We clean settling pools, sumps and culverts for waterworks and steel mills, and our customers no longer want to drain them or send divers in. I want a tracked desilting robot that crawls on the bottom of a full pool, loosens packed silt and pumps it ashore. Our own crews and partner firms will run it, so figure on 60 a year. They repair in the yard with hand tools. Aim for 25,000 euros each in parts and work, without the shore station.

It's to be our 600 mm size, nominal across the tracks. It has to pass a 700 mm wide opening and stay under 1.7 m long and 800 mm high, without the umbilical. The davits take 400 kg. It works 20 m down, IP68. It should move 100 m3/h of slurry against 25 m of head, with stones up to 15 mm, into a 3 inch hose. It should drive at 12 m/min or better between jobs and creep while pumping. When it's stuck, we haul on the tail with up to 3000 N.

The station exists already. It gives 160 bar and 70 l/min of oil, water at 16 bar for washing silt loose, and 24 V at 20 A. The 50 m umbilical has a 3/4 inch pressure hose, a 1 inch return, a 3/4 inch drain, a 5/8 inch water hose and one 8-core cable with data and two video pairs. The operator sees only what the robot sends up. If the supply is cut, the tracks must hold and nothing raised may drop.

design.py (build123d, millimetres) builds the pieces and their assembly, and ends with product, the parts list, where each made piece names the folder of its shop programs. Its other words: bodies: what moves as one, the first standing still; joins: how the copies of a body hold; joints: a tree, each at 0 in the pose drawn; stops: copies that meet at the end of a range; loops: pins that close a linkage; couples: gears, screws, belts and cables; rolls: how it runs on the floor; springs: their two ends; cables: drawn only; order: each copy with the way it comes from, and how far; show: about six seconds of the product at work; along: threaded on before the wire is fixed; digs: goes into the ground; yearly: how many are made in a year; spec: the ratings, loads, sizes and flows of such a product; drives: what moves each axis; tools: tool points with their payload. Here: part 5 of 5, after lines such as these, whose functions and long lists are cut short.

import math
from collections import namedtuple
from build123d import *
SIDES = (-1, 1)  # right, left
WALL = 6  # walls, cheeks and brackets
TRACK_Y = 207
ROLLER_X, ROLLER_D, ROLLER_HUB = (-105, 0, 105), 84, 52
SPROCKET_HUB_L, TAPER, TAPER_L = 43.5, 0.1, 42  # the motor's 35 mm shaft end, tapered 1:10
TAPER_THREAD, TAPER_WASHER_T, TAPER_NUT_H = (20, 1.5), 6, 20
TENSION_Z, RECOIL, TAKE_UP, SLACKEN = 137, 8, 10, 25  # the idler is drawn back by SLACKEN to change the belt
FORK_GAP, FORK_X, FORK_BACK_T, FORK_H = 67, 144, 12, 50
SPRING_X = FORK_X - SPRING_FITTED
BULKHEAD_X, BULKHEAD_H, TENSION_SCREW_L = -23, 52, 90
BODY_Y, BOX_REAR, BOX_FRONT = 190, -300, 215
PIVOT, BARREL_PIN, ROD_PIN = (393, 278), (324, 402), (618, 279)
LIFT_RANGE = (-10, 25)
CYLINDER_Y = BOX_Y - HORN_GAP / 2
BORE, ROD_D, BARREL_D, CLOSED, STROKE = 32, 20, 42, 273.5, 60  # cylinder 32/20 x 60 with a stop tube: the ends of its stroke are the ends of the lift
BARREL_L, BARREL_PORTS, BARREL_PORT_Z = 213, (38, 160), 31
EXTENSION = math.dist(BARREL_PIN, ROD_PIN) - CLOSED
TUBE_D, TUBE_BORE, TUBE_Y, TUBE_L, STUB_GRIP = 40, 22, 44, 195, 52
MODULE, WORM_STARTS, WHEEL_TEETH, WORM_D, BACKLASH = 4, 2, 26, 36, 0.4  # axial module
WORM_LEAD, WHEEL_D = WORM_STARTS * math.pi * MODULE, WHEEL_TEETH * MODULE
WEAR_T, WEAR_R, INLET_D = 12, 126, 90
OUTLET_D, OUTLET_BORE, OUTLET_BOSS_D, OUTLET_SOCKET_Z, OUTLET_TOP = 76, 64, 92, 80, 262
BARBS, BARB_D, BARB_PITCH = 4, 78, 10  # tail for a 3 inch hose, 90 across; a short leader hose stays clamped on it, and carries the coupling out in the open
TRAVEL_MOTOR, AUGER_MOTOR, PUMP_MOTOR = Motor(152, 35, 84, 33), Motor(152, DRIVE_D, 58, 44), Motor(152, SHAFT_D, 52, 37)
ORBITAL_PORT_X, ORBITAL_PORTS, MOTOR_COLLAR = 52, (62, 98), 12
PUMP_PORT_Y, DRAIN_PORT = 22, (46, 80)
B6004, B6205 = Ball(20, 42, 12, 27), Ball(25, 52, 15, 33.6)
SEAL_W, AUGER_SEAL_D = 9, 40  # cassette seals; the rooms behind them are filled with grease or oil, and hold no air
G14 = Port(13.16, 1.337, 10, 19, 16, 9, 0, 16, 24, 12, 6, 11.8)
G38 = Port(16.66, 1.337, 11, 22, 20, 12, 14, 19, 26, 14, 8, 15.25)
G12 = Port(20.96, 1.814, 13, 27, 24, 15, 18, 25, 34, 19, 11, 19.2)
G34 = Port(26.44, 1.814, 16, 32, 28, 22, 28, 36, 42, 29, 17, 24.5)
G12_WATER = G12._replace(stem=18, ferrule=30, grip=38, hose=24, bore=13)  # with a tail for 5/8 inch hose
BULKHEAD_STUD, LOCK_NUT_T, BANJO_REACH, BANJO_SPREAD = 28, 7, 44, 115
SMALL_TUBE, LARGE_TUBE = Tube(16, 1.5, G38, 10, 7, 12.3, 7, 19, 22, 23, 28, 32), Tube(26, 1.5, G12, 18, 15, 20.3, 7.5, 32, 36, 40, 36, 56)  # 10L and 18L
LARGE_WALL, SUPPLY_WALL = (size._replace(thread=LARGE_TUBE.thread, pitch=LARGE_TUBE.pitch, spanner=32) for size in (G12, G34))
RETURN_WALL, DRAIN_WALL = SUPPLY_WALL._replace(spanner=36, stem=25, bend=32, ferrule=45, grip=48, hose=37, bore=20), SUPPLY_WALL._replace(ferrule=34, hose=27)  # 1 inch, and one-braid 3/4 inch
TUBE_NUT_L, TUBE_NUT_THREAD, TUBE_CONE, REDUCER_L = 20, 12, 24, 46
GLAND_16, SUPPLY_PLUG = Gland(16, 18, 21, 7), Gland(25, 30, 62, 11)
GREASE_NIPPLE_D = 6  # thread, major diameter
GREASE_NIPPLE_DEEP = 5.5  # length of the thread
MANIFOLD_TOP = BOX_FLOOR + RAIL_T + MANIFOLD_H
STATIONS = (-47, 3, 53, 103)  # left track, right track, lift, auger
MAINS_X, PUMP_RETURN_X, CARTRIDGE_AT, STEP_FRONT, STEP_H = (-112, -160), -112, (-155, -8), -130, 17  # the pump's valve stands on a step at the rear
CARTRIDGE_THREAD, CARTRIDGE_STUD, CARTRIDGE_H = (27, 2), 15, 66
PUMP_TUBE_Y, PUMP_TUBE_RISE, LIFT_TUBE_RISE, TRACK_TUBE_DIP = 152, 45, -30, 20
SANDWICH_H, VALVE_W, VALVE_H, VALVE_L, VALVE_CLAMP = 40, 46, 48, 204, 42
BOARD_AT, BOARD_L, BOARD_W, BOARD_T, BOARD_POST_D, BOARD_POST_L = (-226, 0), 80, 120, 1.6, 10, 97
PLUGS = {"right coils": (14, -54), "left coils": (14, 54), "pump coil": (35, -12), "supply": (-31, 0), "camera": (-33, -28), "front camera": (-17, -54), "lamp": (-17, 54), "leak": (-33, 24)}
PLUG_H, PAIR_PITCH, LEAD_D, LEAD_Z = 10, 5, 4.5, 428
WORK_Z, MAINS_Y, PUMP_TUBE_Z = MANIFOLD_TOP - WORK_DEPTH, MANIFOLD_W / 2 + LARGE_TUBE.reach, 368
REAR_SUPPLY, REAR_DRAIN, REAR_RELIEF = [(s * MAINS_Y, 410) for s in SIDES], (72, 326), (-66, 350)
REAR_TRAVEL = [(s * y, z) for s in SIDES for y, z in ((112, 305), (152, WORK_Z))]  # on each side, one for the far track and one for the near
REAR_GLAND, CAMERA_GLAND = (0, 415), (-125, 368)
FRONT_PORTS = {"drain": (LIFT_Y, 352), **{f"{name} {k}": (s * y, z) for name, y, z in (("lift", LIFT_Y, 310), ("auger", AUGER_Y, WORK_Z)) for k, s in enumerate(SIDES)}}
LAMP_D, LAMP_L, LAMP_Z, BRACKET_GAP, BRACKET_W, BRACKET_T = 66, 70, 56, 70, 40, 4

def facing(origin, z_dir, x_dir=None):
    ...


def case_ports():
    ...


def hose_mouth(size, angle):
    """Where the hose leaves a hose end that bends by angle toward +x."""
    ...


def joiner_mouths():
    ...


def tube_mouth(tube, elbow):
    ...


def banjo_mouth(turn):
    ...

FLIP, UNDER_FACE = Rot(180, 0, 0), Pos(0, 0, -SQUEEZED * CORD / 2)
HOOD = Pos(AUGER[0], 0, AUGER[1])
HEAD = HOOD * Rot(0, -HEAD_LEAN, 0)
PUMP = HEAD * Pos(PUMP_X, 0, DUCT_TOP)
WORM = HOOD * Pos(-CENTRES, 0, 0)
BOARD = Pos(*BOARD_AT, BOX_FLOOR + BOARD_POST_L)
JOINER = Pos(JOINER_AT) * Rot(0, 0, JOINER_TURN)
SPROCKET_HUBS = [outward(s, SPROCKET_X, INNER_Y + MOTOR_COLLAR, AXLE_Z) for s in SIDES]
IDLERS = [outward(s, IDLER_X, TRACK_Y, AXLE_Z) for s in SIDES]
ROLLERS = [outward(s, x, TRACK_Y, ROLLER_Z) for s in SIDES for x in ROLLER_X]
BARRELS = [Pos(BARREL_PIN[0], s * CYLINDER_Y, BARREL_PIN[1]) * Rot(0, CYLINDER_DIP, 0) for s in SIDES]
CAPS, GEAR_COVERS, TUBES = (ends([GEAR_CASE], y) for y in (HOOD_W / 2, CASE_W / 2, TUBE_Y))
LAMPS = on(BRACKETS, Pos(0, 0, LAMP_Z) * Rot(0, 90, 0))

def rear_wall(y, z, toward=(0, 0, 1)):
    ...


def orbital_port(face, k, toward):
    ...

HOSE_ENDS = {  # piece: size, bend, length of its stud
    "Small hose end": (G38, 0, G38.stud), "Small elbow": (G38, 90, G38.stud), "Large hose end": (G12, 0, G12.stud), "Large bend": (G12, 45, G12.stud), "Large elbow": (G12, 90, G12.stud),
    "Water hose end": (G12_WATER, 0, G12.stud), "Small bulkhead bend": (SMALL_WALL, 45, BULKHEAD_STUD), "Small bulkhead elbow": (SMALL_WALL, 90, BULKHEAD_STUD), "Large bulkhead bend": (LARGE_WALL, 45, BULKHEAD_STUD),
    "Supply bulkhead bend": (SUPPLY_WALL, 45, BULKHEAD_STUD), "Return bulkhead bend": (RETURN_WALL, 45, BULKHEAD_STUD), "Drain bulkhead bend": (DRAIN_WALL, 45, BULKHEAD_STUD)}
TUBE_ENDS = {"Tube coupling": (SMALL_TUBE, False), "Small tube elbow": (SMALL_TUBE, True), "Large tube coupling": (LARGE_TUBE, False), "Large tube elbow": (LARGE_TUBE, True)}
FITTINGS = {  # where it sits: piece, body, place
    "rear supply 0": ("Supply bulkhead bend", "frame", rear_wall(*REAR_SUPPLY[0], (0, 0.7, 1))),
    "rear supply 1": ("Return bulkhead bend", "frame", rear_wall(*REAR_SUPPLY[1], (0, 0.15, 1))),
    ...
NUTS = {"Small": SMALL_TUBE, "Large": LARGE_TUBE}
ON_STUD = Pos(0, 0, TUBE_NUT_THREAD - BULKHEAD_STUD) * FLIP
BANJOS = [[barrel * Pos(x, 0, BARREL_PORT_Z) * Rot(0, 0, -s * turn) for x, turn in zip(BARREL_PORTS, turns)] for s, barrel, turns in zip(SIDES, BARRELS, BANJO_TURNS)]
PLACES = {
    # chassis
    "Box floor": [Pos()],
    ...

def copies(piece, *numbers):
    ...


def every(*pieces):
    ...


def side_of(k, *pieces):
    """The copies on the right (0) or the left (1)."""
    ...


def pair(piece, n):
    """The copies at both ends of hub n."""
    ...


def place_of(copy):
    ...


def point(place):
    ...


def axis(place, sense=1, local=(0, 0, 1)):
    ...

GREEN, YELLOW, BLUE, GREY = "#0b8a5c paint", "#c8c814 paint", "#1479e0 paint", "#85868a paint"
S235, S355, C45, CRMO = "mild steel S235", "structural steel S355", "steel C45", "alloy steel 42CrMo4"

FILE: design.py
MADE = {
    (S235, GREEN): ["Box floor", "Hull side", "Hull floor", "Clamp pad", "Front wall", "Box rim", "Pod top", "Pod bottom", "Pod face", "Tail boom", "Tail plate", "Boom pad", "Manifold rail", "Board post",
                    "Lamp shelf", "Camera shelf", "Track top", "Cover post", "Pin keeper", "Pin stop", "Hood shell", "Duct side", "Duct floor", "Duct top", "Pedestal leg", "Pedestal top", "Spray post", "Post guard", "Spray bar", "Bar lug",
                    "Water hoop", "Pipe socket", "Pipe branch", "Inlet branch"],
    (S355, GREEN): ["Side plate", "Rear wall", "Inner cheek", "Inner track plate", "Motor doubler", "Outer track plate", "Track cover", "Tension bulkhead", "Mount block", "Fork leg", "Fork back", "Hood cheek", "Lift arm", "Rod lug",
                    "Pivot boss", "Gear case", "Gear cover", "Gear neck", "Worm cap", "Auger tube", "Left hand flight", "Right hand flight", "Bearing cap"],
    (S355, "black paint"): ["Idler hub", "Idler disc"],
    (S355, "zinc steel"): ["Outlet hanger", "Outlet pipe", "End washer", "Eye spacer"],
    (S355, YELLOW): ["Bearing housing"],
    ("wear steel 450 HB", YELLOW): ["Back plate"],
    (C45, "black paint"): ["Roller"],
    (CRMO, "black paint"): ["Sprocket", "Sprocket hub"],
    (C45, "zinc steel"): ["Roller axle", "Idler axle", "Stub shaft"],
    (CRMO, "zinc steel"): ["Gear shaft"],
    (C45, "blackened steel"): ["Coupling", "Pump coupling", "Manifold"],
    (CRMO, "polished steel"): ["Worm"],
    (CRMO, "blackened steel"): ["Pump shaft", "Impeller"],
    ("stainless steel 420", GREEN): ["Pivot pin", "Rod pin"],
    ("stainless steel 420", "stainless steel"): ["Barrel pin"],
    ("wear steel 450 HB", GREEN): ["Wear plate", "Intake screen"],
    ("ductile iron", GREEN): ["Volute"],
    ("spring steel", "black paint"): ["Tension spring"],
    ("stainless steel 304", "stainless steel"): ["Lamp bracket", "Guide sleeve", "Spring seat", "Gap shim"],
    ("phenolic laminate", "#a5623a plastic"): ["Lid"],
    ("rubber NBR", "black rubber"): ["Lid gasket", "Auger motor gasket", "Pump motor gasket"],
    ("FR4", "green plastic"): ["Valve board"],
}
STANDARD = {  # steel screws are class 10.9, zinc flake coated, and go in with medium thread locker; the faces that the running gear's bolts clamp are masked for painting
    "Lid screw": "ISO7380 M6x35", "Cover screw": "ISO7380 M8x16", "Mount bolt": "ISO4017 M12x35", "Roller bolt": "ISO4017 M10x25", "Idler bolt": "ISO4017 M10x35", "Tension screw": f"ISO4017 M16x{TENSION_SCREW_L}",
    "Tension nut": "ISO4032 M16", "Travel motor bolt": "ISO4017 M12x35", "Sprocket bolt": "ISO4017 M10x25", "End screw": "ISO4017 M8x25", "Keeper screw": "ISO4017 M6x12",
    "Gear cover screw": "ISO4017 M6x20", "Neck screw": "ISO4762 M6x80", "Cap screw": "ISO4762 M6x20", "Coupling screw": "ISO4026 M6x6", "Auger motor bolt": "ISO4017 M12x55", "Cross bolt": "ISO4017 M10x55",
    "Cross nut": "ISO7040 M10", "Pump bolt": "ISO4017 M10x50", "Back plate bolt": "ISO4017 M8x25", "Housing screw": "ISO4762 M8x35", "Pump motor screw": "ISO4762 M10x35", "Manifold screw": "ISO4762 M8x65",
    "Valve screw": "ISO4762 M5x90", "Board screw": "ISO7045 M3x6", "Clamp screw": "ISO4017 M6x45", "Bracket screw": "ISO4017 M8x12", "Lamp screw": "ISO4017 M6x12", "Outlet bolt": "ISO4017 M8x35",
    "Worm screw": "ISO4017 M8x16", "Worm cap screw": "ISO10642 M6x16", "Screen screw": "ISO10642 M6x16", "Worm cap ring": "ORING 47x2", "Mouth ring": "ORING 23.6x2.9", "Nose ring": "ORING 19.5x2",
    "Casing ring": "ORING 187x3.5", "Foot ring": "ORING 230x3", "Outlet ring": "ORING 70x3.5", "Gear cover ring": "ORING 116x2", "Neck ring": "ORING 47x2", "Housing ring": "ORING 62x2",
    "Auger bearing inner ring": "BEARING 6205", "Auger bearing outer ring": "BEARING 6205"}


def thread(size, mouth, depth, male):
    """A thread from a face down its own axis; size is a Port, or a diameter and a pitch."""
    return {"male": male, "d": size[0], "pitch": size[1], "from": point(mouth), "to": point(mouth * Pos(0, 0, -depth))}


def stud(size, length):
    return thread(size, Pos(), length, True)


def port(size, mouth):
    return thread(size, mouth, size.stud + 2, False)


def unit(name, material, finish, grams=None, *threads):
    return {"bought": name, "material": material, "finish": finish, **({"grams": grams} if grams else {}), **({"threads": list(threads)} if threads else {})}


ORBITAL_THREADS = [port(G38, orbital_port(Pos(), k, (0, 1, 0))) for k in range(2)]
TRAVEL_UNIT, AUGER_UNIT = "orbital hydraulic motor 200 cm3, SAE A, 35 mm shaft tapered 1:10, 175 bar", "orbital hydraulic motor 25 cm3, SAE A, 20 mm keyed shaft, 175 bar"
PUMP_UNIT, CYLINDER_UNIT = "axial piston hydraulic motor 28 cm3 with anti-cavitation check, ISO 3019-2 100 B4, 25 mm keyed shaft, 350 bar, case and shaft seal 5 bar", "hydraulic cylinder 32/20 x 60 with stop tube, eye ends for 20 mm bushes, 180 bar"
SEAL_UNIT, LAMP_UNIT = "mechanical face seal 30 mm, silicon carbide on silicon carbide", "underwater LED lamp 24 V 18 W, IP68"
FRONT_CAMERA_UNIT, CAMERA_UNIT = (f"underwater camera 24 V 3 W with LED ring {watts} W, IP68" for watts in (15, 6))
CASSETTES = {"Wheel seal": (B6004.bore, B6004.outside), "Gear seal": (B6205.bore, AUGER_SEAL_D), "Cap seal": (B6205.bore, B6205.outside)}
METERED = {"Solenoid valve": 6, "Lift valve": 2.5, "Auger valve": 16}  # l/min at full stroke, whatever the load
THREAD_NAMES = {G38.thread: "G3/8", G12.thread: "G1/2", **{tube.thread: f"ISO 8434-1 {tube.d}L, M{tube.thread} x {tube.pitch}" for tube in NUTS.values()}}
REMOTE_UNIT = "radio remote control with stop button, 200 m"
LAMP_THREADS = [thread((6, 1), facing((0, s * BRACKET_GAP / 2, 0), (0, s, 0)), 12, False) for s in SIDES]
BOUGHT = {
    "Track belt": unit("rubber track 148 x 60 x 27, steel cords and cores", "rubber NR", "black rubber", 9500),
    "Travel motor case": unit(TRAVEL_UNIT, "cast iron", "black paint", 7400, *ORBITAL_THREADS),
    "Travel motor shaft": unit(TRAVEL_UNIT, CRMO, "steel", 800, thread(TAPER_THREAD, facing((0, 0, -TRAVEL_MOTOR.shaft_l), (0, 0, -1)), TRAVEL_MOTOR.shaft_l - MOTOR_COLLAR - TAPER_L, True)),
    "Sprocket washer": unit("hardened washer DIN 6340, 21 x 50 x 6", "steel", "zinc steel"),
    "Worm washer": unit("hardened washer DIN 6340, 8.4 x 23 x 4", "steel", "blackened steel"),
    "Sprocket nut": unit("lock nut DIN 985 M20 x 1.5, class 10", "steel", "zinc steel", None, thread(TAPER_THREAD, Pos(0, 0, TAPER_NUT_H), TAPER_NUT_H, False)),
    "Auger motor case": unit(AUGER_UNIT, "cast iron", BLUE, 6400, *ORBITAL_THREADS),
    "Auger motor shaft": unit(AUGER_UNIT, CRMO, "steel", 500),
    "Pump motor case": unit(PUMP_UNIT, "cast iron", GREY, 8700, *[port(G38, place) for place in case_ports()], *[port(G12, Pos(0, s * PUMP_PORT_Y, PUMP_MOTOR.length)) for s in SIDES]),
    "Pump motor shaft": unit(PUMP_UNIT, CRMO, "steel", 600),
    "Cylinder barrel": unit(CYLINDER_UNIT, S355, BLUE, 1313, *[port(G14, Pos(x, 0, BARREL_PORT_Z)) for x in BARREL_PORTS]),
    "Cylinder rod": unit(CYLINDER_UNIT, C45, "chrome", 900),
    "Worm wheel": unit(f"throated worm wheel, module {MODULE}, {WHEEL_TEETH} teeth, for a two-start worm {WORM_D} across, aluminium bronze CuAl10Ni, bored and keywayed", "aluminium bronze", "bronze", 1680),
    **{f"Wheel bearing {half} ring": unit("deep groove ball bearing 6004 C3, 20 x 42 x 12", "bearing steel 100Cr6", "ground steel", grams) for half, grams in (("inner", 20), ("outer", 49))},
    "Worm bearing cup": unit("taper roller bearing 30204, 20 x 47 x 15.25", "bearing steel 100Cr6", "ground steel", 40),
    "Worm bearing cone": unit("taper roller bearing 30204, 20 x 47 x 15.25", "bearing steel 100Cr6", "ground steel", 80),
    "Pump bearing cup": unit("taper roller bearing 30206, 30 x 62 x 17.25", "bearing steel 100Cr6", "ground steel", 76),
    "Pump bearing cone": unit("taper roller bearing 30206, 30 x 62 x 17.25", "bearing steel 100Cr6", "ground steel", 154),
    **{piece + half: unit(f"cassette seal {shaft} x {outside} x {SEAL_W}, three nbr lips on a stainless sleeve, greased, 3 bar from outside" + ", one lip toward the oil" * (piece == "Gear seal"), *made)
       for piece, (shaft, outside) in CASSETTES.items() for half, made in (("", ("rubber NBR", "black rubber")), (" sleeve", ("stainless steel 304", "stainless steel")))},
    "Face seal seat": unit(SEAL_UNIT, "silicon carbide", "dark grey", 18),
    "Face seal rotor": unit(SEAL_UNIT, "stainless steel 316", "stainless steel", 60),
    "Pivot bush": unit("solid bronze bush 20 x 25 x 15, ISO 4379", "phosphor bronze", "bronze"),
    "Eye bush": unit("solid bronze bush 16 x 20 x 15, ISO 4379", "phosphor bronze", "bronze"),
    "Grease nipple": unit("grease nipple M6, DIN 71412 A, straight", "zinc steel", "zinc steel", 3.1, stud((GREASE_NIPPLE_D, 1), GREASE_NIPPLE_DEEP)),
    "Sprocket key": unit("round-ended key 8 x 7 x 32 to DIN 6885", C45, "steel"),
    "Wheel key": unit("round-ended key 8 x 7 x 32 to DIN 6885", C45, "steel"),
    "Impeller key": unit("round-ended key 8 x 7 x 22 to DIN 6885", C45, "steel"),
    "Pump key": unit("round-ended key 8 x 7 x 22 to DIN 6885", C45, "steel"),
    "Drive key": unit("round-ended key 6 x 6 x 22 to DIN 6885", C45, "steel"),
    "Circlip": unit("stainless shaft circlip DIN 471 16 x 1, groove 15.2 x 1.1", "stainless spring steel 301", "stainless steel", 1),
    "Wheel circlip": unit("shaft circlip DIN 471 20 x 1.2, groove 19 x 1.3", "spring steel", "blackened steel", 1.3),
    "Worm shim": unit("shim ring 37 x 47 x 0.5, steel, DIN 988", "steel", "steel"),
    "Pump shim": unit("shim ring 50 x 62 x 0.5, steel, DIN 988", "steel", "steel"),
    "Pivot shim": unit("pack of shim rings 20 x 28 x 2.5, in steps of 0.5, stainless, DIN 988", "stainless steel 304", "stainless steel"),
    "Pin shim": unit("pack of shim rings 16 x 22 x 2, in steps of 0.5, stainless, DIN 988", "stainless steel 304", "stainless steel"),
    "Lid screw seal": unit("bonded seal M6, 6.7 x 11 x 1, self-centring, stainless with nitrile lip", "stainless steel 316", "blackened steel", 0.35),
    "Housing screw seal": unit("bonded seal M8, 8.7 x 14 x 1, self-centring, stainless with nitrile lip", "stainless steel 316", "stainless steel", 0.6),
    "Oil plug": unit("screw plug DIN 908 G1/4 with sealing ring", "steel", "zinc steel", None, stud(G14, G14.stud)),
    "Compensator": unit("oil compensator G1/4, spring-loaded rolling diaphragm, 20 cm3 at 0.3 bar, with fill and bleed valve", "stainless steel 316", GREEN, 220, stud(G14, G14.stud)),
    "Drain plug": unit("screw plug DIN 908 G1/4 with sealing ring", "steel", "zinc steel", None, stud(G14, G14.stud)),
    "Box relief valve": unit("pressure relief check valve G3/4, opens outward at 0.5 bar, 100 l/min", "stainless steel 316", "stainless steel", None, stud(G34, WALL)),
    "Case relief valve": unit("pressure relief check valve G3/8, opens outward at 4 bar, 10 l/min", "stainless steel 316", "stainless steel", None, stud(G38, G38.stud)),
    "Leak sensor": unit("optical liquid sensor for oil and water, switch contact, 5 V", "PA6", "black plastic", 6),
    "Gallery plug": unit("screw plug DIN 906 R1/2", "steel", "zinc steel", None, stud(G12, G12.stud)),
    "Banjo": unit("banjo hose end G1/4 with hollow bolt, 250 bar", "steel", "brass", None, stud(G14, G14.stud)),
    "Double banjo": unit("two-way banjo hose end G1/4 with hollow bolt, 250 bar", "steel", "brass", None, stud(G14, G14.stud)),
    "Hose joiner": unit("hydraulic hose joiner, 90 deg swivel elbow, for hose 14 across, 250 bar", "steel", "zinc steel"),
    **{piece: unit(f"hydraulic hose end with {'bulkhead' if length == BULKHEAD_STUD else 'port'} adapter {THREAD_NAMES[size.thread]} and its face seal, for hose {size.hose} across, {angle} deg, 250 bar", "steel", "zinc steel", None, stud(size, length))
       for piece, (size, angle, length) in HOSE_ENDS.items()},
    **{piece: unit(f"cutting-ring stud {'elbow' if elbow else 'coupling'} ISO 8434-1, {tube.d}L x {THREAD_NAMES[tube.port.thread]}, 315 bar", "steel", "zinc steel", None, stud(tube.port, tube.port.stud))
       for piece, (tube, elbow) in TUBE_ENDS.items()},
    **{f"{kind} lock nut": unit(f"bulkhead lock nut {THREAD_NAMES[size.thread]}", "steel", "zinc steel", None, thread(size, Pos(0, 0, LOCK_NUT_T), LOCK_NUT_T, False)) for kind, size in NUTS.items()},
    **{f"{kind} tube nut": unit(f"tube nut {THREAD_NAMES[size.thread]} with cutting ring, 315 bar", "steel", "zinc steel", None, thread(size, FLIP, TUBE_NUT_THREAD + 2, False)) for kind, size in NUTS.items()},
    "Tube reducer": unit("swivel reducer ISO 8434-1, 18L to 10L, with nut and cutting ring, 315 bar", "steel", "zinc steel", None, thread(LARGE_TUBE, FLIP, TUBE_NUT_THREAD + 2, False)),
    "Nozzle": unit("flat jet nozzle G3/8, 2 mm", "stainless steel 304", GREEN, None, stud(G38, G38.stud)),
    "Clamp half": unit("pipe clamp DIN 3015-1, 21.3 mm", "PP", "#0b8a5c plastic"),
    "Brake valve": unit("double counterbalance valve with cross-line relief at 140 bar, NG6 sandwich plate", "cast iron", "blackened steel", 1300),
    "Lock valve": unit("double counterbalance valve, relieving at 170 bar, pilot ratio 4.5, its springs vented to the air, NG6 sandwich plate, 315 bar", "cast iron", "blackened steel", 1100),
    "Relief valve": unit("cross-line relief valve with make-up checks, NG6 sandwich plate, set from 50 to 210 bar", "cast iron", "blackened steel", 1200),
    **{piece: unit(f"load-compensated proportional 4/3 valve NG6, A and B to tank when centred, 315 bar, {flow} l/min, coils 12 V 1.5 A", "cast iron", "blackened steel", 2100) for piece, flow in METERED.items()},
    "Pump valve": unit("proportional 2/2 cartridge valve ISO 7789 M27 x 2, normally closed, 250 bar, 100 l/min, coil 12 V 1.5 A", "steel", "blackened steel", 750, stud(CARTRIDGE_THREAD, CARTRIDGE_STUD)),
    "Priority valve": unit("sequence cartridge valve ISO 7789 M27 x 2, its spring vented to the air, set to 135 bar, 250 bar, 120 l/min", "steel", "zinc steel", 300, stud(CARTRIDGE_THREAD, CARTRIDGE_STUD)),
    "Supply socket": unit("underwater supply socket, 8 poles, 24 V 20 A, M25 x 1.5, IP68", "brass", "nickel", 70, stud((SUPPLY_PLUG.thread, 1.5), WALL), thread((24, 1.5), Pos(0, 0, 22), 13, True)),
    "Supply plug": unit("underwater supply plug with locking sleeve, 8 poles, 24 V 20 A, IP68", "rubber CR", "black rubber", 60, thread((24, 1.5), Pos(0, 0, 22), 13, False)),
    "Lamp gland": unit("cable gland M16 x 1.5, IP68", "brass", "nickel", None, stud((GLAND_16.thread, 1.5), WALL)),
    "Lamp housing": unit(LAMP_UNIT, "stainless steel 316", "stainless steel", 850, *LAMP_THREADS),
    "Lamp glass": unit(LAMP_UNIT, "glass", "clear", 19),
    "Front camera housing": unit(FRONT_CAMERA_UNIT, "stainless steel 316", "stainless steel", 880, *LAMP_THREADS),
    "Front camera window": unit(FRONT_CAMERA_UNIT, "glass", "clear", 14),
    "Front camera lens": unit(FRONT_CAMERA_UNIT, "glass", "clear", 3),
    "Camera housing": unit(CAMERA_UNIT, "stainless steel 316", "stainless steel", 950, *LAMP_THREADS),
    "Camera window": unit(CAMERA_UNIT, "glass", "clear", 14),
    "Camera lens": unit(CAMERA_UNIT, "glass", "clear", 3),
    "Remote case": unit(REMOTE_UNIT, "PA6-GF30", "black plastic", 330),
    "Remote keypad": unit(REMOTE_UNIT, "silicone", "#e8e4a0 plastic", 60),
    "Remote stop button": unit(REMOTE_UNIT, "PA6", "#d8182c plastic", 10),
}
PIECES = {**{piece: {"folder": piece.lower().replace(" ", "_"), "material": material, "finish": finish} for (material, finish), pieces in MADE.items() for piece in pieces},
          **{piece: {"bought": name} for piece, name in STANDARD.items()}, **BOUGHT}
for black in ("Lid screw", "Cover screw"):  # A2, black oxided
    PIECES[black].update(material="stainless steel 304", finish="blackened steel")
for stainless in ("Tension screw", "Tension nut"):  # A4-80, greased
    PIECES[stainless].update(material="stainless steel 316", finish="stainless steel")
for painted in ("Cap screw", "Keeper screw", "Clamp screw", "Gear cover screw", "Cross bolt", "Cross nut", "Oil plug"):
    PIECES[painted]["finish"] = GREEN

# ---------------------------------------------------------------- bodies and joints

NAMES, BANJO_PIECES = ("right", "left"), ("Double banjo", "Banjo")
CARTRIDGES = every("Priority valve", "Pump valve")
WHEELS = [f"{NAMES[k]} roller {n + 1}" for k in range(2) for n in range(len(ROLLER_X))] + [f"{name} idler" for name in NAMES]
FITTED = {name: f"{piece}-{[n for n, f in FITTINGS.items() if f[0] == piece].index(name) + 1}" for name, (piece, *_) in FITTINGS.items()}


def fitted(*starts):
    return [copy for name, copy in FITTED.items() if name.startswith(starts)]


BODIES = {
    "frame": ["Box floor-1"],
    **{f"{name} sprocket": side_of(k, "Travel motor shaft", "Sprocket key", "Sprocket hub", "Sprocket", "Sprocket bolt", "Sprocket washer", "Sprocket nut") for k, name in enumerate(NAMES)},
    **{f"{name} fork": side_of(k, "Fork leg", "Fork back", "Guide sleeve", "Idler bolt", "Idler axle")
       + [copy for piece in ("Wheel bearing inner ring", "Wheel circlip", "Wheel seal sleeve") for copy in pair(piece, len(ROLLERS) + k + 1)] for k, name in enumerate(NAMES)},
    **{name: pair("Wheel bearing outer ring", n) + pair("Wheel seal", n) + (copies("Roller", n) if n <= len(ROLLERS) else side_of(n - len(ROLLERS) - 1, "Idler hub", "Idler disc")) for n, name in enumerate(WHEELS, 1)},
    "head": every("Hood shell", "Hood cheek", "Lift arm", "Rod lug", "Pivot boss", "Pivot bush", "Rod pin", "Duct side", "Duct floor", "Duct top", "Pedestal leg", "Pedestal top", "Spray post", "Post guard", "Spray bar", "Bar lug", "Nozzle",
                  "Gear case", "Gear cover", "Gear cover screw", "Gear seal", "Auger bearing outer ring", "Worm bearing cup", "Gear neck", "Neck screw", "Auger motor case", "Auger motor bolt", "Oil plug",
                  "Worm cap", "Worm cap ring", "Worm cap screw", "Compensator", "Intake screen", "Screen screw", "Case relief valve", "Hose joiner",
                  "Bearing cap", "Cap seal", "Cap screw", "Wear plate", "Volute", "Pump bolt", "Back plate", "Casing ring", "Back plate bolt", "Bearing housing", "Housing screw", "Pump bearing cup",
                  "Face seal seat", "Pump motor case", "Pump motor screw", "Gear cover ring", "Neck ring", "Housing ring", "Worm shim", "Pump shim", "Auger motor gasket", "Pump motor gasket",
                  "Foot ring", "Gap shim", "Housing screw seal", "Outlet ring", "Outlet hanger", "Outlet pipe", "Outlet bolt")
    + copies("Circlip", 3, 4) + copies("Pin shim", 3, 4) + copies("Pin stop", 3, 4) + copies("Grease nipple", 5, 6) + copies("Pipe socket", 3, 4) + copies("Pipe branch") + fitted("auger", "pump", "bar"),
    "worm": every("Worm", "Worm bearing cone", "Worm washer", "Worm screw", "Auger motor shaft", "Coupling", "Drive key") + ["Coupling screw-1"],
    "auger": every("Gear shaft", "Worm wheel", "Auger bearing inner ring", "Auger tube", "Left hand flight", "Right hand flight", "Stub shaft", "Cross bolt", "Cross nut", "Wheel key", "Gear seal sleeve", "Cap seal sleeve"),
    "impeller": every("Impeller", "Pump shaft", "Pump bearing cone", "Face seal rotor", "Pump motor shaft", "Impeller key", "Pump coupling", "Pump key", "End washer", "End screw") + ["Coupling screw-2"],
    **{f"{name} barrel": side_of(k, "Cylinder barrel") + copies(BANJO_PIECES[k]) + copies("Eye bush", k + 1) for k, name in enumerate(NAMES)},
    **{f"{name} rod": side_of(k, "Cylinder rod") + copies("Eye bush", k + 3) for k, name in enumerate(NAMES)},
}
X, Y, Z = [1, 0, 0], [0, 1, 0], [0, 0, 1]


def joint(name, kind, base, place, way, moves=None, **more):
    return {"name": name, "type": kind, "on": base, "moves": moves or name, "at": point(place), "axis": way, **more}


JOINTS = [
    *[joint(f"{name} sprocket", "hinge", "frame", SPROCKET_HUBS[k], Y) for k, name in enumerate(NAMES)],
    *[joint(f"{name} fork", "slide", "frame", IDLERS[k], X, range=[-RECOIL, 0]) for k, name in enumerate(NAMES)],
    *[joint(name, "hinge", name.replace("idler", "fork") if "idler" in name else "frame", place, Y) for name, place in zip(WHEELS, ROLLERS + IDLERS)],
    joint("lift", "hinge", "frame", Pos(PIVOT[0], 0, PIVOT[1]), [0, -1, 0], "head", range=list(LIFT_RANGE)),
    joint("auger", "hinge", "head", HOOD, Y),
    joint("worm", "hinge", "head", WORM, axis(WORM)),
    joint("impeller", "hinge", "head", PUMP, axis(PUMP)),
    *[joint(f"{name} barrel", "hinge", "frame", BARRELS[k], Y) for k, name in enumerate(NAMES)],
    *[joint(f"{name} rod", "slide", f"{name} barrel", BARRELS[k], axis(BARRELS[k], local=X), range=[-EXTENSION, STROKE - EXTENSION]) for k, name in enumerate(NAMES)],
]


def joined(how, base, *others):
    return [[other, base, how] for other in others]

JOINS = [  # MIG fillet welds; those of the valve box run all round, and are leak tested
    *joined("weld", "Box floor-1", *every("Hull side", "Side plate", "Rear wall", "Front wall", "Manifold rail", "Board post")),
    *joined("weld", "Rear wall-1", *every("Side plate", "Box rim", "Tail boom", "Tail plate", "Camera shelf")),
    *joined("weld", "Front wall-1", *every("Side plate", "Box rim", "Inner cheek")),
    *joined("weld", "Hull floor-1", *every("Hull side")),
    *joined("weld", "Tail boom-1", *every("Tail plate", "Boom pad")),
    *joined("weld", "Hood shell-1", *every("Hood cheek", "Lift arm", "Rod lug", "Duct side", "Duct floor", "Duct top", "Pedestal leg", "Spray post", "Post guard")),
    *joined("weld", "Spray post-1", *every("Post guard")),
    *joined("weld", "Pedestal top-1", *every("Pedestal leg")),
    *joined("weld", "Spray bar-1", "Spray post-1", *every("Bar lug"), *copies("Pipe socket", 3, 4), *copies("Pipe branch")),
    *joined("weld", "Water hoop-1", *copies("Pipe socket", 1, 2), "Inlet branch-1"),
    *joined("weld", "Outlet hanger-1", "Outlet pipe-1"),
    *[[stop, plate, "weld"] for stop, plate in zip(every("Pin stop"), every("Side plate", "Lift arm"))],
    *[[bush, eye, "press"] for bush, eye in zip(every("Eye bush"), every("Cylinder barrel", "Cylinder rod"))],
    *joined("press", "Worm-1", "Worm bearing cone-2"), *joined("press", "Pump shaft-1", *every("Pump bearing cone")),
    *joined("press", "Bearing housing-1", *every("Pump bearing cup")),
    *joined("press", "Gear shaft-1", *copies("Auger bearing inner ring", 1, 2), *every("Gear seal sleeve")),
    *joined("press", "Pump shaft-1", "Face seal rotor-1"), *joined("press", "Back plate-1", "Face seal seat-1"),  # by their rubber bellows and cup; the seal's spring holds both to their shoulders
    *joined("press", "Back plate-1", "Casing ring-1"), *joined("press", "Outlet pipe-1", "Outlet ring-1"),  # stretched into their grooves
    *[[ring, valve, "press"] for n, valve in enumerate(CARTRIDGES, 1) for ring in (f"Mouth ring-{n}", f"Nose ring-{n}")],  # stretched on likewise
    *joined("glue", "Box floor-1", "Leak sensor-1"),
    *[[clip, pin, "snap"] for clip, pin in zip(every("Circlip"), every("Barrel pin", "Rod pin"))],
    *joined("rests", "Lid-1", "Remote case-1"),
]
for n in (1, 2):
    JOINS += [
        *joined("weld", f"Side plate-{n}", "Box rim-1", *side_of(n - 1, "Pod top", "Pod bottom", "Lamp shelf", "Clamp pad")),
        *joined("weld", f"Pod face-{n}", *side_of(n - 1, "Pod top", "Pod bottom")),
        *joined("weld", f"Inner track plate-{n}", *side_of(n - 1, "Track top", "Tension bulkhead", "Mount block", "Motor doubler")),
        *joined("weld", f"Outer track plate-{n}", *side_of(n - 1, "Track top", "Tension bulkhead", "Cover post")),
        *joined("weld", f"Fork back-{n}", *side_of(n - 1, "Fork leg")), *joined("weld", f"Idler hub-{n}", f"Idler disc-{n}"),
        *joined("weld", f"Lift arm-{n}", f"Pivot boss-{n}"), *joined("press", f"Pivot boss-{n}", *pair("Pivot bush", n)),
        *joined("weld", f"Duct side-{n}", "Duct floor-1", "Duct top-1"),
        *joined("weld", f"Auger tube-{n}", *copies(("Left hand flight", "Right hand flight")[n - 1])),
        *joined("press", f"Gear cover-{n}", f"Gear seal-{n}"),
        *joined("press", f"Bearing cap-{n}", f"Cap seal-{n}", f"Auger bearing outer ring-{n + 2}"), *joined("press", f"Stub shaft-{n}", f"Cap seal sleeve-{n}")]
for n, (hub, shaft) in enumerate(zip(every("Roller", "Idler hub"), every("Roller axle", "Idler axle")), 1):
    JOINS += joined("press", hub, *pair("Wheel bearing outer ring", n), *pair("Wheel seal", n))
    JOINS += joined("press", shaft, *pair("Wheel seal sleeve", n)) + joined("snap", shaft, *pair("Wheel circlip", n))

# ---------------------------------------------------------------- order of assembly


def put(names, way, travel, **more):
    return [{"put": names if isinstance(names, list) else [names], "from": list(way), "travel": travel, **more}]


def fit(names, travel, sense=1, local=(0, 0, 1), then=()):
    """Each copy comes in along its own axis, after the moves in then; those that come the same way share a step."""
    ways = {}
    for name in names:
        ways.setdefault(tuple(axis(place_of(name), sense, local)), []).append(name)
    return [{"put": same, "path": [[round(travel * c, 4) for c in way], *then]} if then else put(same, way, travel)[0] for way, same in ways.items()]


def from_sides(piece, travel):
    return [entry for k, s in enumerate(SIDES) for entry in put(side_of(k, piece), (0, s, 0), travel)]


def one_by_one(names, way, travel):
    return [entry for name in names for entry in put(name, way, travel)]


def group(name, first, steps, way, travel, **more):
    return [{"group": name, "steps": [{"put": first if isinstance(first, list) else [first]}, *steps]}, *put(f"@{name}", way, travel, **more)]


def steered(name, first, steps, *moves):
    """A group that comes in by several straight moves, given from its place outward."""
    return [{"group": name, "steps": [{"put": [first]}, *steps]}, {"put": [f"@{name}"], "path": [list(move) for move in moves]}]


def bearings(kind, numbers, travel, sense=1):
    return [entry for n in numbers for entry in fit([f"{kind} bearing inner ring-{n}", f"{kind} bearing outer ring-{n}"], travel, sense)]


def seals(kind, numbers, travel, sense):
    return [entry for n in numbers for entry in fit([f"{kind} seal-{n}", f"{kind} seal sleeve-{n}"], travel, sense)]


def wheel_steps(n, shaft):
    return fit([shaft], 90) + bearings("Wheel", (2 * n - 1, 2 * n), 40) + fit(pair("Wheel circlip", n), 25) + seals("Wheel", (2 * n - 1, 2 * n), 25, -1)


def track_unit(k):
    n, out, inside = k + 1, (0, SIDES[k], 0), (0, -SIDES[k], 0)
    own = lambda piece: side_of(k, piece)
    idler = group(f"idler {n}", own("Idler hub"), fit(own("Idler disc"), 50) + wheel_steps(len(ROLLERS) + n, f"Idler axle-{n}"), X, 200)
    steps = one_by_one(own("Motor doubler") + own("Tension bulkhead") + own("Track top") + own("Outer track plate"), out, 30) + put(own("Mount block"), inside, 30) + put(own("Cover post"), out, 30)
    for r in range(k * len(ROLLER_X) + 1, n * len(ROLLER_X) + 1):
        steps += group(f"roller {r}", f"Roller-{r}", wheel_steps(r, f"Roller axle-{r}"), (0, 0, -1), 90)
    steps += fit(own("Roller bolt"), 30) + fit(own("Tension screw"), TENSION_SCREW_L + 5)
    steps += one_by_one(own("Tension nut") + own("Spring seat") + own("Tension spring"), X, 330)
    steps += group(f"fork {n}", own("Fork back"), put(own("Fork leg")[0], (0, -1, 0), 20) + put(own("Fork leg")[1], Y, 20) + idler, X, 200)
    steps += fit(own("Guide sleeve"), 20) + fit(own("Idler bolt"), 40)
    steps += group(f"travel motor {n}", own("Travel motor case") + own("Travel motor shaft"), fit(own("Sprocket key"), 15, local=X) + fit(fitted(f"travel {2 * k}", f"travel {2 * k + 1}"), 20), inside, 100)
    steps += fit(own("Travel motor bolt"), 40) + fit(own("Sprocket hub"), 80) + fit(own("Sprocket"), 50) + fit(own("Sprocket bolt"), 30)
    steps += fit(own("Sprocket washer"), 35) + fit(own("Sprocket nut"), 30)
    steps += [{"put": own("Track belt"), "in_place": "wound"}]  # the endless belt is levered on with the idler drawn back, then tensioned
    steps += put(own("Track cover"), out, 40) + fit(own("Cover screw"), 20)
    return group(f"track {n}", own("Inner track plate"), steps, out, 200) + fit(own("Mount bolt"), 40)


def auger_half(n):
    return group(f"auger {n}", f"Auger tube-{n}", fit(copies(("Left hand flight", "Right hand flight")[n - 1]), TUBE_L), axis(TUBES[n - 1]), 70)


def bearing_holder(piece, n):
    """A gear cover takes its seal, a bearing cap its bearing and then its seal."""
    steps = seals("Gear", [n], 40, 1) if piece == "Gear cover" else bearings("Auger", [n + 2], 40, -1) + seals("Cap", [n], 40, -1)
    return group(f"{piece.lower()} {n}", f"{piece}-{n}", steps, axis(PLACES[piece][n - 1]), 100)


def into_box(name, from_rear=60):
    """A nut goes down through the lid's opening, across, and onto its stud."""
    x, y, _ = point(place_of(name))
    return fit([name], 100 if x > 0 else from_rear, then=[[0, 10 - y, 0], [0, 0, 200]])


UP_HEAD, BACK, DOWNWARD = axis(HEAD), (-1, 0, 0), (0, 0, -1)
CHASSIS = (put(every("Hull side"), DOWNWARD, 30) + put("Hull floor-1", DOWNWARD, 30) + put("Rear wall-1", Z, 30) + put("Front wall-1", X, 30) + put(every("Manifold rail", "Board post"), Z, 30) + from_sides("Side plate", 30) + fit(every("Clamp pad"), 20, -1)
           + put(every("Inner cheek"), X, 30) + put("Box rim-1", Z, 30) + from_sides("Pod top", 30) + from_sides("Pod bottom", 30) + from_sides("Pod face", 30) + put("Tail boom-1", BACK, 30)
           + from_sides("Tail plate", 30) + put("Boom pad-1", Z, 30) + fit(copies("Pin stop", 1, 2), 20) + put("Lamp shelf-1", (0, -1, 0), 30) + put("Lamp shelf-2", Z, 30) + put("Camera shelf-1", BACK, 30))
VALVE_BLOCK = (fit(every("Gallery plug"), 20) + fit(fitted("block"), 20)
               + [entry for n, valve in enumerate(CARTRIDGES, 1) for entry in group(f"cartridge valve {n}", valve, fit([f"Mouth ring-{n}"], 50, -1) + fit([f"Nose ring-{n}"], 10, -1), axis(place_of(valve)), 50)])
VALVE_BOX = (fit(every("Supply socket"), 15) + fit(every("Lamp gland", "Box relief valve", "Drain plug"), 15) + fit(every("Supply plug"), 20) + fit(fitted("rear", "panel", "front"), 35)
             + [entry for nuts in ("lock nut", "tube nut") for kind in NUTS for name in copies(f"{kind} {nuts}") for entry in into_box(name)] + into_box("Tube reducer-1", 35)
             + fit(every("Leak sensor"), 20, then=[[50, 0, 0], [0, 0, 200]])
             + group("manifold", "Manifold-1", VALVE_BLOCK, Z, 200) + fit(every("Manifold screw"), 80) + put(every("Brake valve", "Lock valve", "Relief valve"), Z, 120) + put(every(*METERED), Z, 80) + fit(every("Valve screw"), 100)
             + put("Valve board-1", Z, 120) + fit(every("Board screw"), 10))
HEAD_FRAME = (from_sides("Hood cheek", 30) + put(every("Duct side"), BACK, 40) + put("Duct floor-1", BACK, 60) + put("Duct top-1", axis(HEAD, -1, X), 60)
              + put(every("Lift arm", "Rod lug"), (-0.7, 0, 0.7), 60) + fit(every("Pivot boss"), 50) + fit(copies("Pin stop", 3, 4), 20) + put(every("Pedestal leg"), (-0.5, 0, 0.87), 40) + put("Pedestal top-1", Z, 30) + put("Spray post-1", Z, 30) + put(every("Post guard"), Z, 30)
              + group("spray bar", "Spray bar-1", from_sides("Bar lug", 110) + fit(copies("Pipe socket", 3, 4) + copies("Pipe branch"), 20), X, 30))
WORM_UNIT = put("Worm bearing cone-2", Z, 70) + fit(["Drive key-1"], 15, local=X)
WHEEL_SHAFT = fit(every("Wheel key"), 15, local=X) + put("Worm wheel-1", Y, 120) + bearings("Auger", (1, 2), 85)
GEARBOX = (group("wheel", "Gear shaft-1", WHEEL_SHAFT, Y, 130) + group("worm", "Worm-1", WORM_UNIT, Z, 120, lead=round(WORM_LEAD, 4), at=point(WORM)) + put("Worm bearing cup-2", Z, 65)
           + one_by_one(["Worm bearing cone-1", "Worm washer-1", "Worm screw-1", "Worm bearing cup-1", "Worm cap ring-1", "Worm cap-1"], DOWNWARD, 40) + fit(every("Worm cap screw"), 20)
           + fit(every("Gear cover ring"), 80) + bearing_holder("Gear cover", 1) + bearing_holder("Gear cover", 2) + fit(every("Gear cover screw"), 25) + fit(["Oil plug-1"], 15)
           + auger_half(1) + auger_half(2) + fit(copies("Cross bolt", 1, 3), 60) + fit(copies("Cross nut", 1, 3), 18))
AUGER_DRIVE = (steered("gearbox", "Gear case-1", GEARBOX, (20, 0, -4), (240, 0, 0)) + fit(every("Stub shaft"), 90) + fit(copies("Cross bolt", 2, 4), 150) + fit(copies("Cross nut", 2, 4), 20, then=[[0, 0, -50], [200, 0, 0]])
               + bearing_holder("Bearing cap", 1) + bearing_holder("Bearing cap", 2) + fit(every("Cap screw"), 25)
               + one_by_one(["Worm shim-1", "Neck ring-1", "Coupling-1"], Z, 90) + fit(["Coupling screw-1"], 150) + group("neck", "Gear neck-1", fit(every("Compensator"), 15), Z, 120) + fit(every("Neck screw"), 100) + put("Auger motor gasket-1", Z, 20)
               + group("auger motor", every("Auger motor case", "Auger motor shaft"), fit(["Drive key-2"], 15, local=X) + fit(fitted("auger"), 20), Z, 70)
               + [entry for k, s in enumerate(SIDES) for entry in fit(side_of(k, "Auger motor bolt"), 58, then=[[0, s * 12, 0], [0, 0, 150]])])
DOWN_HEAD = axis(HEAD, -1)
PUMP_SHAFT = put("Pump bearing cone-1", DOWN_HEAD, 90) + put("Pump bearing cone-2", UP_HEAD, 60) + fit(["Pump key-1"], 15, local=X) + put("Pump coupling-1", UP_HEAD, 40) + fit(["Coupling screw-2"], 10)
CARTRIDGE = (put("Pump bearing cup-2", DOWN_HEAD, 90) + group("pump shaft", "Pump shaft-1", PUMP_SHAFT, DOWN_HEAD, 150) + one_by_one(["Pump bearing cup-1", "Pump shim-1", "Housing ring-1"], DOWN_HEAD, 90)
             + group("back plate", "Back plate-1", put("Face seal seat-1", DOWN_HEAD, 40) + put("Casing ring-1", DOWN_HEAD, 20), DOWN_HEAD, 80) + fit(every("Housing screw seal"), 15) + fit(every("Housing screw"), 45)
             + put("Face seal rotor-1", DOWN_HEAD, 60) + fit(every("Impeller key"), 15, local=X) + put("Impeller-1", DOWN_HEAD, 50) + fit(every("End washer"), 50) + fit(every("End screw"), 50) + fit(["Oil plug-2"], 15))
OUTLET_UNIT = put("Outlet pipe-1", UP_HEAD, 50) + put("Outlet ring-1", DOWN_HEAD, 20)
SLURRY_PUMP = (put("Wear plate-1", UP_HEAD, 30) + steered("casing", "Volute-1", put("Foot ring-1", DOWN_HEAD, 10), (0, 0, 2), (-30, 0, 0), (0, 0, 200)) + fit(every("Pump bolt"), 55) + one_by_one(every("Gap shim"), UP_HEAD, 20)
               + group("cartridge", "Bearing housing-1", CARTRIDGE, UP_HEAD, 110) + fit(every("Back plate bolt"), 30) + group("outlet", "Outlet hanger-1", OUTLET_UNIT, UP_HEAD, 200) + fit(every("Outlet bolt"), 40)
               + put("Pump motor gasket-1", UP_HEAD, 20) + group("pump motor", every("Pump motor case", "Pump motor shaft"), fit(["Pump key-2"], 15, local=X), UP_HEAD, 60) + fit(every("Pump motor screw"), 170) + fit(fitted("pump") + every("Case relief valve"), 20) + put("Hose joiner-1", Z, 20))
HEAD_UNIT = HEAD_FRAME + fit(every("Pivot bush"), 30) + put(every("Intake screen"), X, 260) + fit(every("Screen screw"), 20) + SLURRY_PUMP + AUGER_DRIVE + fit(every("Nozzle") + fitted("bar"), 20)
LIFT = (group("head", "Hood shell-1", HEAD_UNIT, X, 300) + put(every("Pivot shim"), Z, 50) + fit(every("Pivot pin"), 70) + put(every("Pin keeper"), BACK, 15) + fit(every("Keeper screw"), 20)
        + [entry for k, s in enumerate(SIDES) for entry in group(f"cylinder {k + 1}", side_of(k, "Cylinder barrel", "Cylinder rod"), fit(copies("Eye bush", k + 1, k + 3), 25) + fit(copies(BANJO_PIECES[k]), 20), (0.15, 0, 1), 80)]
        + put(every("Eye spacer"), (-0.4, 0, -0.92), 40) + fit(every("Barrel pin", "Rod pin"), 75) + fit(every("Pin shim"), 10) + fit(every("Circlip"), 10) + fit(every("Grease nipple"), 10))
HOOP = group("hoop", "Water hoop-1", fit(copies("Pipe socket", 1, 2) + ["Inlet branch-1"], 20) + fit(fitted("hoop", "water"), 20) + fit(copies("Clamp half")[::2], 20), BACK, 520)
OPTICS = [("Lamp housing", "Lamp glass"), *[(f"{camera} housing", f"{camera} window", f"{camera} lens") for camera in ("Front camera", "Camera")]]
FITTING_OUT = (put("Lid gasket-1", Z, 20) + put("Lid-1", Z, 20) + fit(every("Lid screw seal"), 10) + fit(every("Lid screw"), 35)
               + HOOP + fit(copies("Clamp half")[1::2], 20) + fit(every("Clamp screw"), 50)
               + put(every("Lamp bracket"), Z, 20) + fit(every("Bracket screw"), 15) + [entry for names in OPTICS for entry in put(every(*names), Z, 60)]
               + fit(every("Lamp screw"), 15) + put(every("Remote case", "Remote keypad", "Remote stop button"), Z, 30))
ORDER = [{"put": ["Box floor-1"]}] + CHASSIS + track_unit(0) + track_unit(1) + VALVE_BOX + LIFT + FITTING_OUT

# ---------------------------------------------------------------- hoses and cables


def leaves(body, place):
    return [body, point(place), axis(place)]


def mouth(name):
    piece, body, place = FITTINGS[name]
    return leaves(body, place * (tube_mouth(*TUBE_ENDS[piece]) if piece in TUBE_ENDS else hose_mouth(*HOSE_ENDS[piece][:2])))


def inside(name, length=TUBE_NUT_L):
    """The mouth of the tube nut on a bulkhead adapter."""
    return leaves("frame", FITTINGS[name][2] * ON_STUD * Pos(0, 0, length))


def tail(k, n, turn=0):
    return leaves(f"{NAMES[k]} barrel", BANJOS[k][n] * banjo_mouth(turn))


def plug(name, shift=0):
    return leaves("frame", BOARD * Pos(*PLUGS[name]) * Pos(shift, 0, BOARD_T + PLUG_H))


def via(x, y, z, way, body="frame"):
    return [body, [round(c, 3) for c in (x, y, z)], [round(c, 4) for c in Vector(*way).normalized()]]


def through_gland(place, gland, sense):
    """Both ends of a gland, for a cable that runs out through it (1) or in (-1)."""
    return [["frame", point(place * Pos(0, 0, z)), axis(place, sense)] for z in (-WALL, gland.height)][::sense]


def run(d, *points, finish="black rubber"):
    """A hose or cable; its last point is given as leaving, like its first."""
    body, at, way = points[-1]
    return {"d": d, "finish": finish, "through": [*points[:-1], [body, at, [-c for c in way]]]}


def bends(radius, *points):
    """Where the bends begin and end, on a way of straight legs through points."""
    found = []
    for before, corner, after in zip(*(map(Vector, points[k:]) for k in range(3))):
        into, out = (corner - before).normalized(), (after - corner).normalized()
        leg = radius * math.tan(math.radians(into.get_angle(out)) / 2)
        found += [via(*(corner - into * leg), into), via(*(corner + out * leg), out)]
    return found


def laid(d, radius, start, corners, end, **more):
    return run(d, start, *bends(radius, start[1], *corners, end[1]), end, **more)


def tube(size, start, corners, end):
    """A bought hydraulic tube, bent to suit."""
    return laid(size.d, size.bend, start, corners, end, finish="zinc steel")


def level(end, z):
    """Where the line out of a sloping mouth comes to a height."""
    _, at, way = end
    return tuple(Vector(at) + Vector(way) * (z - at[2]) / way[2])


def track_tube(track, k):
    """The tube that goes to the far track dips under the other."""
    start, n = mouth(f"block {NAMES[track]} track {k}"), 2 * k + (track == k)
    x, (y, z) = start[1][0], REAR_TRAVEL[n]
    dip = [(x - (WORK_Z - z) / math.tan(math.radians(TRACK_TUBE_DIP)), y, z)] * (z < WORK_Z)
    return tube(SMALL_TUBE, start, [(x, y, WORK_Z), *dip], inside(f"rear travel {n}"))


def sleeve_mouth(dx, dy):
    return leaves("frame", SLEEVE * Pos(dx, dy))


def lamp_tail(n):
    return leaves("frame", LAMPS[n] * Pos(0, 0, -LAMP_L / 2 - 12) * FLIP)


def coil_lead(k, n):
    s, z = SIDES[k], MANIFOLD_TOP + SANDWICH_H + VALVE_H + 3
    end, lane = plug(f"{NAMES[k]} coils", (1.5 - n) * PAIR_PITCH), s * (94 + n * PAIR_PITCH)
    x, y, _ = end[1]
    return laid(LEAD_D, 15, via(STATIONS[n], s * 69, z, (0, s, 0)), [(STATIONS[n], lane, z), (x, lane, z), (x, y, z)], end)


def to_board(name, start):
    """The rest of a lamp's or camera's lead: along the box, up, over the main tube and down to its plug."""
    (x, y, _), (_, lane, z) = plug(name)[1], start
    return [*bends(22, start, (x, lane, z), (x, lane, LEAD_Z), (x, y, LEAD_Z), (x, y, z)), plug(name)]


SLEEVE = facing((-640, 90, 390), (0.55, 0, 1), (1, 0, -0.55))
GLANDS, SUPPLY = PLACES["Lamp gland"], rear_wall(*REAR_GLAND)
BOX_TUBES = [
    *[tube(LARGE_TUBE, mouth(f"block mains {k}"), [(MAINS_X[k], *REAR_SUPPLY[k])], inside(f"rear supply {k}")) for k in range(2)],
    *[tube(LARGE_TUBE, start, [level(start, PUMP_TUBE_Z) if k else (CARTRIDGE_AT[0], -PUMP_TUBE_Y, start[1][2]), level(end, PUMP_TUBE_Z)], end)
      for k in range(2) for start, end in [(mouth(f"block pump {k}"), inside(f"panel pump {k}"))]],
    *[track_tube(track, k) for track in range(2) for k in range(2)],
    *[tube(SMALL_TUBE, start, [level(start, end[1][2])], end) for k in range(2) for start, end in [(mouth(f"block lift {k}"), inside(f"front lift {k}"))]],
    *[tube(SMALL_TUBE, mouth(f"block auger {k}"), [(STATIONS[3], *FRONT_PORTS[f"auger {k}"])], inside(f"front auger {k}")) for k in range(2)],
    tube(SMALL_TUBE, inside("front drain"), [(-175, *FRONT_PORTS["drain"]), (-220, *REAR_DRAIN)], inside("rear drain", REDUCER_L)),
]
HOSES = [
    run(80, leaves("frame", SLEEVE * FLIP), via(-740, 90, 208, (-0.55, 0, -1)), via(-1030, 90, 37, X)),  # the umbilical's sleeve
    run(SUPPLY_WALL.hose, mouth("rear supply 0"), via(-510, 20, 482, (-0.87, 0.45, -0.15)), sleeve_mouth(0, -22)),
    run(RETURN_WALL.hose, mouth("rear supply 1"), via(-530, 103, 490, (-1, 0.05, -0.27)), sleeve_mouth(0, 18.5)),
    run(DRAIN_WALL.hose, mouth("rear drain"), via(-510, 78, 436, (-1, 0.05, 0.1)), sleeve_mouth(24, -5)),
    run(G12_WATER.hose, mouth("water in"), via(-540, 45, 528, (-0.87, 0.42, -0.25)), sleeve_mouth(-24, -5)),
    *[run(G38.hose, mouth(f"rear travel {2 * k + 1}"), mouth(f"travel {2 * k}")) for k in range(2)],
    *[run(G38.hose, mouth(f"rear travel {2 * k}"), via(-339 + 8 * s, 0, 204, (0, -s, -0.85)), mouth(f"travel {3 - 2 * k}")) for k, s in enumerate(SIDES)],
    run(G12.hose, mouth("panel pump 0"), via(328, -161, 493, (0.25, -0.25, 1)), via(353, -106, 662, (0, 1, 0.45), "head"), mouth("pump left")),
    run(G12.hose, mouth("panel pump 1"), via(227, 135, 540, (-0.3, 0, 1)), via(229, 62, 623, (0.35, -1, 0.15), "head"), mouth("pump right")),
    run(G38.hose, mouth("pump drain"), leaves("head", JOINER * joiner_mouths()[0])),
    run(G38.hose, leaves("head", JOINER * joiner_mouths()[1]), via(371, 116, 661, (-0.2, 1, -0.75), "head"), via(254, 125, 512, (0.05, -0.8, -1)), mouth("front drain")),  # 400 long: it keeps a bow with the head right down
    run(G38.hose, mouth("front auger 0"), via(449, -93, 341, (1, 0.75, 0.2), "head"), mouth("auger 0")),
    run(G38.hose, mouth("front auger 1"), via(317, 69, 298, (1, -0.15, -0.1)), via(409, 30, 345, (0.5, -1, 0.75), "head"), mouth("auger 1")),
    run(G14.hose, mouth("front lift 0"), via(265, -82, 415, (0.55, -0.55, 1)), tail(0, 0, BANJO_SPREAD)),
    run(G14.hose, mouth("front lift 1"), via(276, -54, 341, (1, -1, 1)), via(368, -78, 393, (1, -0.1, 0.2), "right barrel"), tail(0, 1, BANJO_SPREAD)),  # 315 long: it keeps a bow with the head right up
    run(G14.hose, tail(0, 0), via(433, -84, 362, (0.1, 1, -0.35), "right barrel"), via(531, 51, 318, (0.65, 1, 0.95), "head"), via(536, 85, 339, (-0.05, 1, 0.2), "head"),
        via(455, 145, 383, (-1, 0.25, 0.7), "left barrel"), tail(1, 0)),  # below the slurry hose and its clamps
    run(G14.hose, tail(0, 1), via(622, -107, 318, (0.65, 1, -0.3), "head"), via(638, -59, 313, (0.15, 1, 0), "head"), via(645, 0, 317, Y, "head"),
        via(638, 59, 313, (-0.15, 1, 0), "head"), via(622, 107, 318, (-0.65, 1, 0.3), "head"), tail(1, 1)),  # 455 long: it keeps a bow with the head right down
    *[run(G12.hose, mouth(f"hoop {k}"), via(300, s * 214, 425, (0.85, s * 0.1, 0.5)), via(500, s * 244, 532, (1, s * 0.12, 0)), mouth(f"bar {k}")) for k, s in enumerate(SIDES)],
]

# The motors and cylinders run on oil from the shore station, 160 bar and 70 l/min, by a 3/4 inch pressure hose and a 1 inch return. 50 m of them lose 11 bar and the box 11 more,
#   which leaves the pump's motor 138 bar where its 55 N m need 133.
# Pump 63 l/min at 2200 r/min; auger 5 l/min at 15 r/min and 15 at 45; each track 1 l/min at 3 m/min and 5 at 15; lift 0.8 l/min.
#   The priority valve feeds the pump only while the gallery stands at 135 bar or more, so tracks, lift and auger keep their rated torque, even when the pump draws air.
#   The pump gets the oil that they leave: 53 l/min and 1850 r/min with the auger at full speed and the tracks at 3 m/min. At 2200 r/min it lifts 100 m3/h some 22 m.
# The pump motor's case drains 1.4 l/min by a 3/4 inch hose: 2.8 bar with cold oil and 20 m of rise. Its relief valve opens at 4 bar, and its seal bears 5.
# Water comes at 16 bar by a 5/8 inch hose, which loses 2: the three jets give 27 l/min.
# The auger's relief valve is set to 120 bar, which gives 350 N m: 6.7 kN on the wheel's teeth, and 540 MPa on their flanks where the bronze bears 590 on the lapped and polished worm.
#   The tracks' 140 bar give 400 N m.
# Rails: 24 V, 20 A from the station's supply, by the umbilical's 8-core cable (2.5 mm2 for the supply) to J1 and a 10 A fuse; 5 V, 0.1 A from the board's regulator, for its controller and the RS-485 transceiver.
# Left track, right track, lift and auger: one proportional valve each, with two coils of 12 V, 1.5 A, on J2 (right coils) and J3 (left coils); the pump's valve has one, on J7.
#   Each coil has a 2-core lead, a 3 A fuse, a flyback diode, and a low-side switch (Q1 to Q9) on a shunt, which the controller pulses to hold its current.
#   With five coils and all lamps on, 7.6 A flow and the 50 m leave 18.7 V at the board, where a warm coil needs 12.3.
# Brakes: counterbalance valves lock tracks and lift whenever their valves centre, and relieve the oil that they shut in; they need no output. There are no encoders.
# Lamp: 24 V, 0.75 A, switched by Q10, on J6. Cameras: 24 V, 0.125 A, with LED rings of 0.63 A (front, J5) and 0.25 A (rear, J4) switched by Q11 and Q12; their video pairs pass on to J1.
#   Each of the three has a 1.5 A fuse. The leak sensor closes J8, and the controller warns the station.
# Stop: the remote's red button, or loss of its radio, drops the station's motor contactor and the 24 V rail, so that all valves close.
LEADS = [
    run(SUPPLY_PLUG.cable, leaves("frame", SUPPLY * Pos(0, 0, SUPPLY_PLUG.height)), via(-470, 50, 412, (-0.75, 0.66, -0.05)), via(-565, 98, 412, (-1, 0.1, -0.2)), sleeve_mouth(27, 16)),
    run(SUPPLY_PLUG.cable, leaves("frame", SUPPLY * Pos(0, 0, -WALL) * FLIP), plug("supply")),
    *[coil_lead(k, n) for k in range(2) for n in range(len(STATIONS))],
    *[laid(LEAD_D, 15, start, [(x, 45, z), (end[1][0], 45, z), (*end[1][:2], z)], end)
      for start, end in [(leaves("frame", place_of("Pump valve-1") * facing((32, 0, CARTRIDGE_H - 12), X)), plug("pump coil"))] for x, _, z in [start[1]]],
    *[laid(3, 10, start, [(*start[1][:2], 400), (*end[1][:2], 400)], end) for start, end in [(leaves("frame", place_of("Leak sensor-1") * Pos(0, 0, 8)), plug("leak"))]],
    run(GLAND_16.cable, lamp_tail(0), via(68, -236, 456, DOWNWARD), via(104, -243, 420, X), via(200, -243, 424, (1, 0.1, 0.25)), via(246, -198, 446, (0, 1, 0.1)), *through_gland(GLANDS[0], GLAND_16, -1),
        via(110, -167, 380, BACK), *to_board("front camera", (110, -167, 380))),
    run(GLAND_16.cable, lamp_tail(1), via(207, 162, 460, DOWNWARD), via(236, 161, 412, (0.7, 0, -0.7)), via(261, 160, 370, DOWNWARD), *through_gland(GLANDS[1], GLAND_16, -1),
        via(110, 167, 380, BACK), *to_board("lamp", (110, 167, 380))),
    run(GLAND_16.cable, lamp_tail(2), via(-323, -121, 447, (0.05, 1, -0.5)), via(-356, -97, 415, (-1, -0.1, -0.9)), via(-368, -107, 387, (0.2, -0.6, -1)), *through_gland(GLANDS[2], GLAND_16, -1),
        *to_board("camera", (BOX_REAR, *CAMERA_GLAND))),
]

product = {
    "name": "Tracked hydraulic desilting robot",
    "yearly": 60,
    "pieces": PIECES,
    "bodies": BODIES,
    "joins": JOINS,
    "joints": JOINTS,
    "loops": [{"between": [f"{name} rod", "head"], "at": [ROD_PIN[0], s * CYLINDER_Y, ROD_PIN[1]], "axis": Y} for name, s in zip(NAMES, SIDES)],
    "stops": [{"joint": f"{name} fork", "at": at, "between": [f"{a}-{n}", f"{b}-{n}"]} for n, name in enumerate(NAMES, 1) for at, a, b in ((-RECOIL, "Fork back", "Spring seat"), (0, "Idler disc", "Track belt"))],
    "couples": [*[{"follows": name, "drive": f"{NAMES[k]} sprocket", "between": [wheel, f"Sprocket-{k + 1}"], "belt": f"Track belt-{k + 1}"}
                  for name, wheel in zip(WHEELS, every("Roller", "Idler disc")) for k in [NAMES.index(name.split()[0])]],
                {"follows": "worm", "drive": "auger", "ratio": -WHEEL_TEETH / WORM_STARTS, "between": ["Worm-1", "Worm wheel-1"]}],
    "springs": [{"copy": f"Tension spring-{k + 1}", "from": ["frame", [SPRING_X, s * TRACK_Y, TENSION_Z]], "to": [f"{NAMES[k]} fork", [FORK_X, s * TRACK_Y, TENSION_Z]]} for k, s in enumerate(SIDES)],
    "rolls": {"along": X, "wheels": [[f"{name} sprocket", f"Sprocket-{n}"] for n, name in enumerate(NAMES, 1)]},  # the belts lie on the floor, and the sprockets turn inside them
    "digs": every("Hood shell", "Hood cheek"),
    # A brake here is the axis's counterbalance valve. The lift is driven by both cylinders, piped in parallel, and ends with their stroke
    "drives": [*[{"joint": f"{name} sprocket", "by": side_of(k, "Travel motor case", "Travel motor shaft"), "rated": 300, "peak": 400, "speed": 150, "brake": True} for k, name in enumerate(NAMES)],
               {"joint": "lift", "by": side_of(0, "Cylinder barrel", "Cylinder rod"), "rated": 1100, "peak": 1300, "speed": 9, "brake": True},
               {"joint": "auger", "by": every("Auger motor case", "Auger motor shaft"), "rated": 250, "peak": 350, "speed": 270},
               {"joint": "impeller", "by": every("Pump motor case", "Pump motor shaft"), "rated": 55, "peak": 65, "speed": 13200}],
    "tools": [{"on": "Hood shell-1", "at": point(HOOD), "payload_kg": 15}],  # an estimate of the sludge in hood, duct and pump
    "cables": BOX_TUBES + HOSES + LEADS,
    "order": ORDER,
    "show": [{"light": True, "seconds": 0.3}, {"move": {"lift": 22}, "seconds": 1.2},
             {"move": {"roll": 250}, "seconds": 1.2}, {"move": {"lift": 0}, "seconds": 1.2},
             {"move": {"roll": 500, "auger": 540, "impeller": 3600}, "seconds": 2.5, "steady": True}],
    "spec": {"size": [1500, 600, 650], "grams": 350000, "volts": 24, "ip": 68,
             "loads": [{"in": "Manifold-1", "bar": 160}, {"in": "Volute-1", "bar": 3}, {"in": "Lid-1", "bar": 2}, {"in": "Spray bar-1", "bar": 16}, {"in": "Water hoop-1", "bar": 16},  # the lid: 20 m under water
                       {"joint": "auger", "newton_metres": 350}, {"joint": "right sprocket", "newton_metres": 400}, {"on": "Boom pad-1", "newtons": 3000, "way": [-1, 0, 0]}],
             "flows": [{"of": "water", "bar": 3, "in": point(PUMP * Pos(0, 0, WEAR_T / 2)), "out": point(place_of("Outlet pipe-1") * Pos(0, 0, OUTLET_TOP - BARB_PITCH)), "bore": 15}]},
}
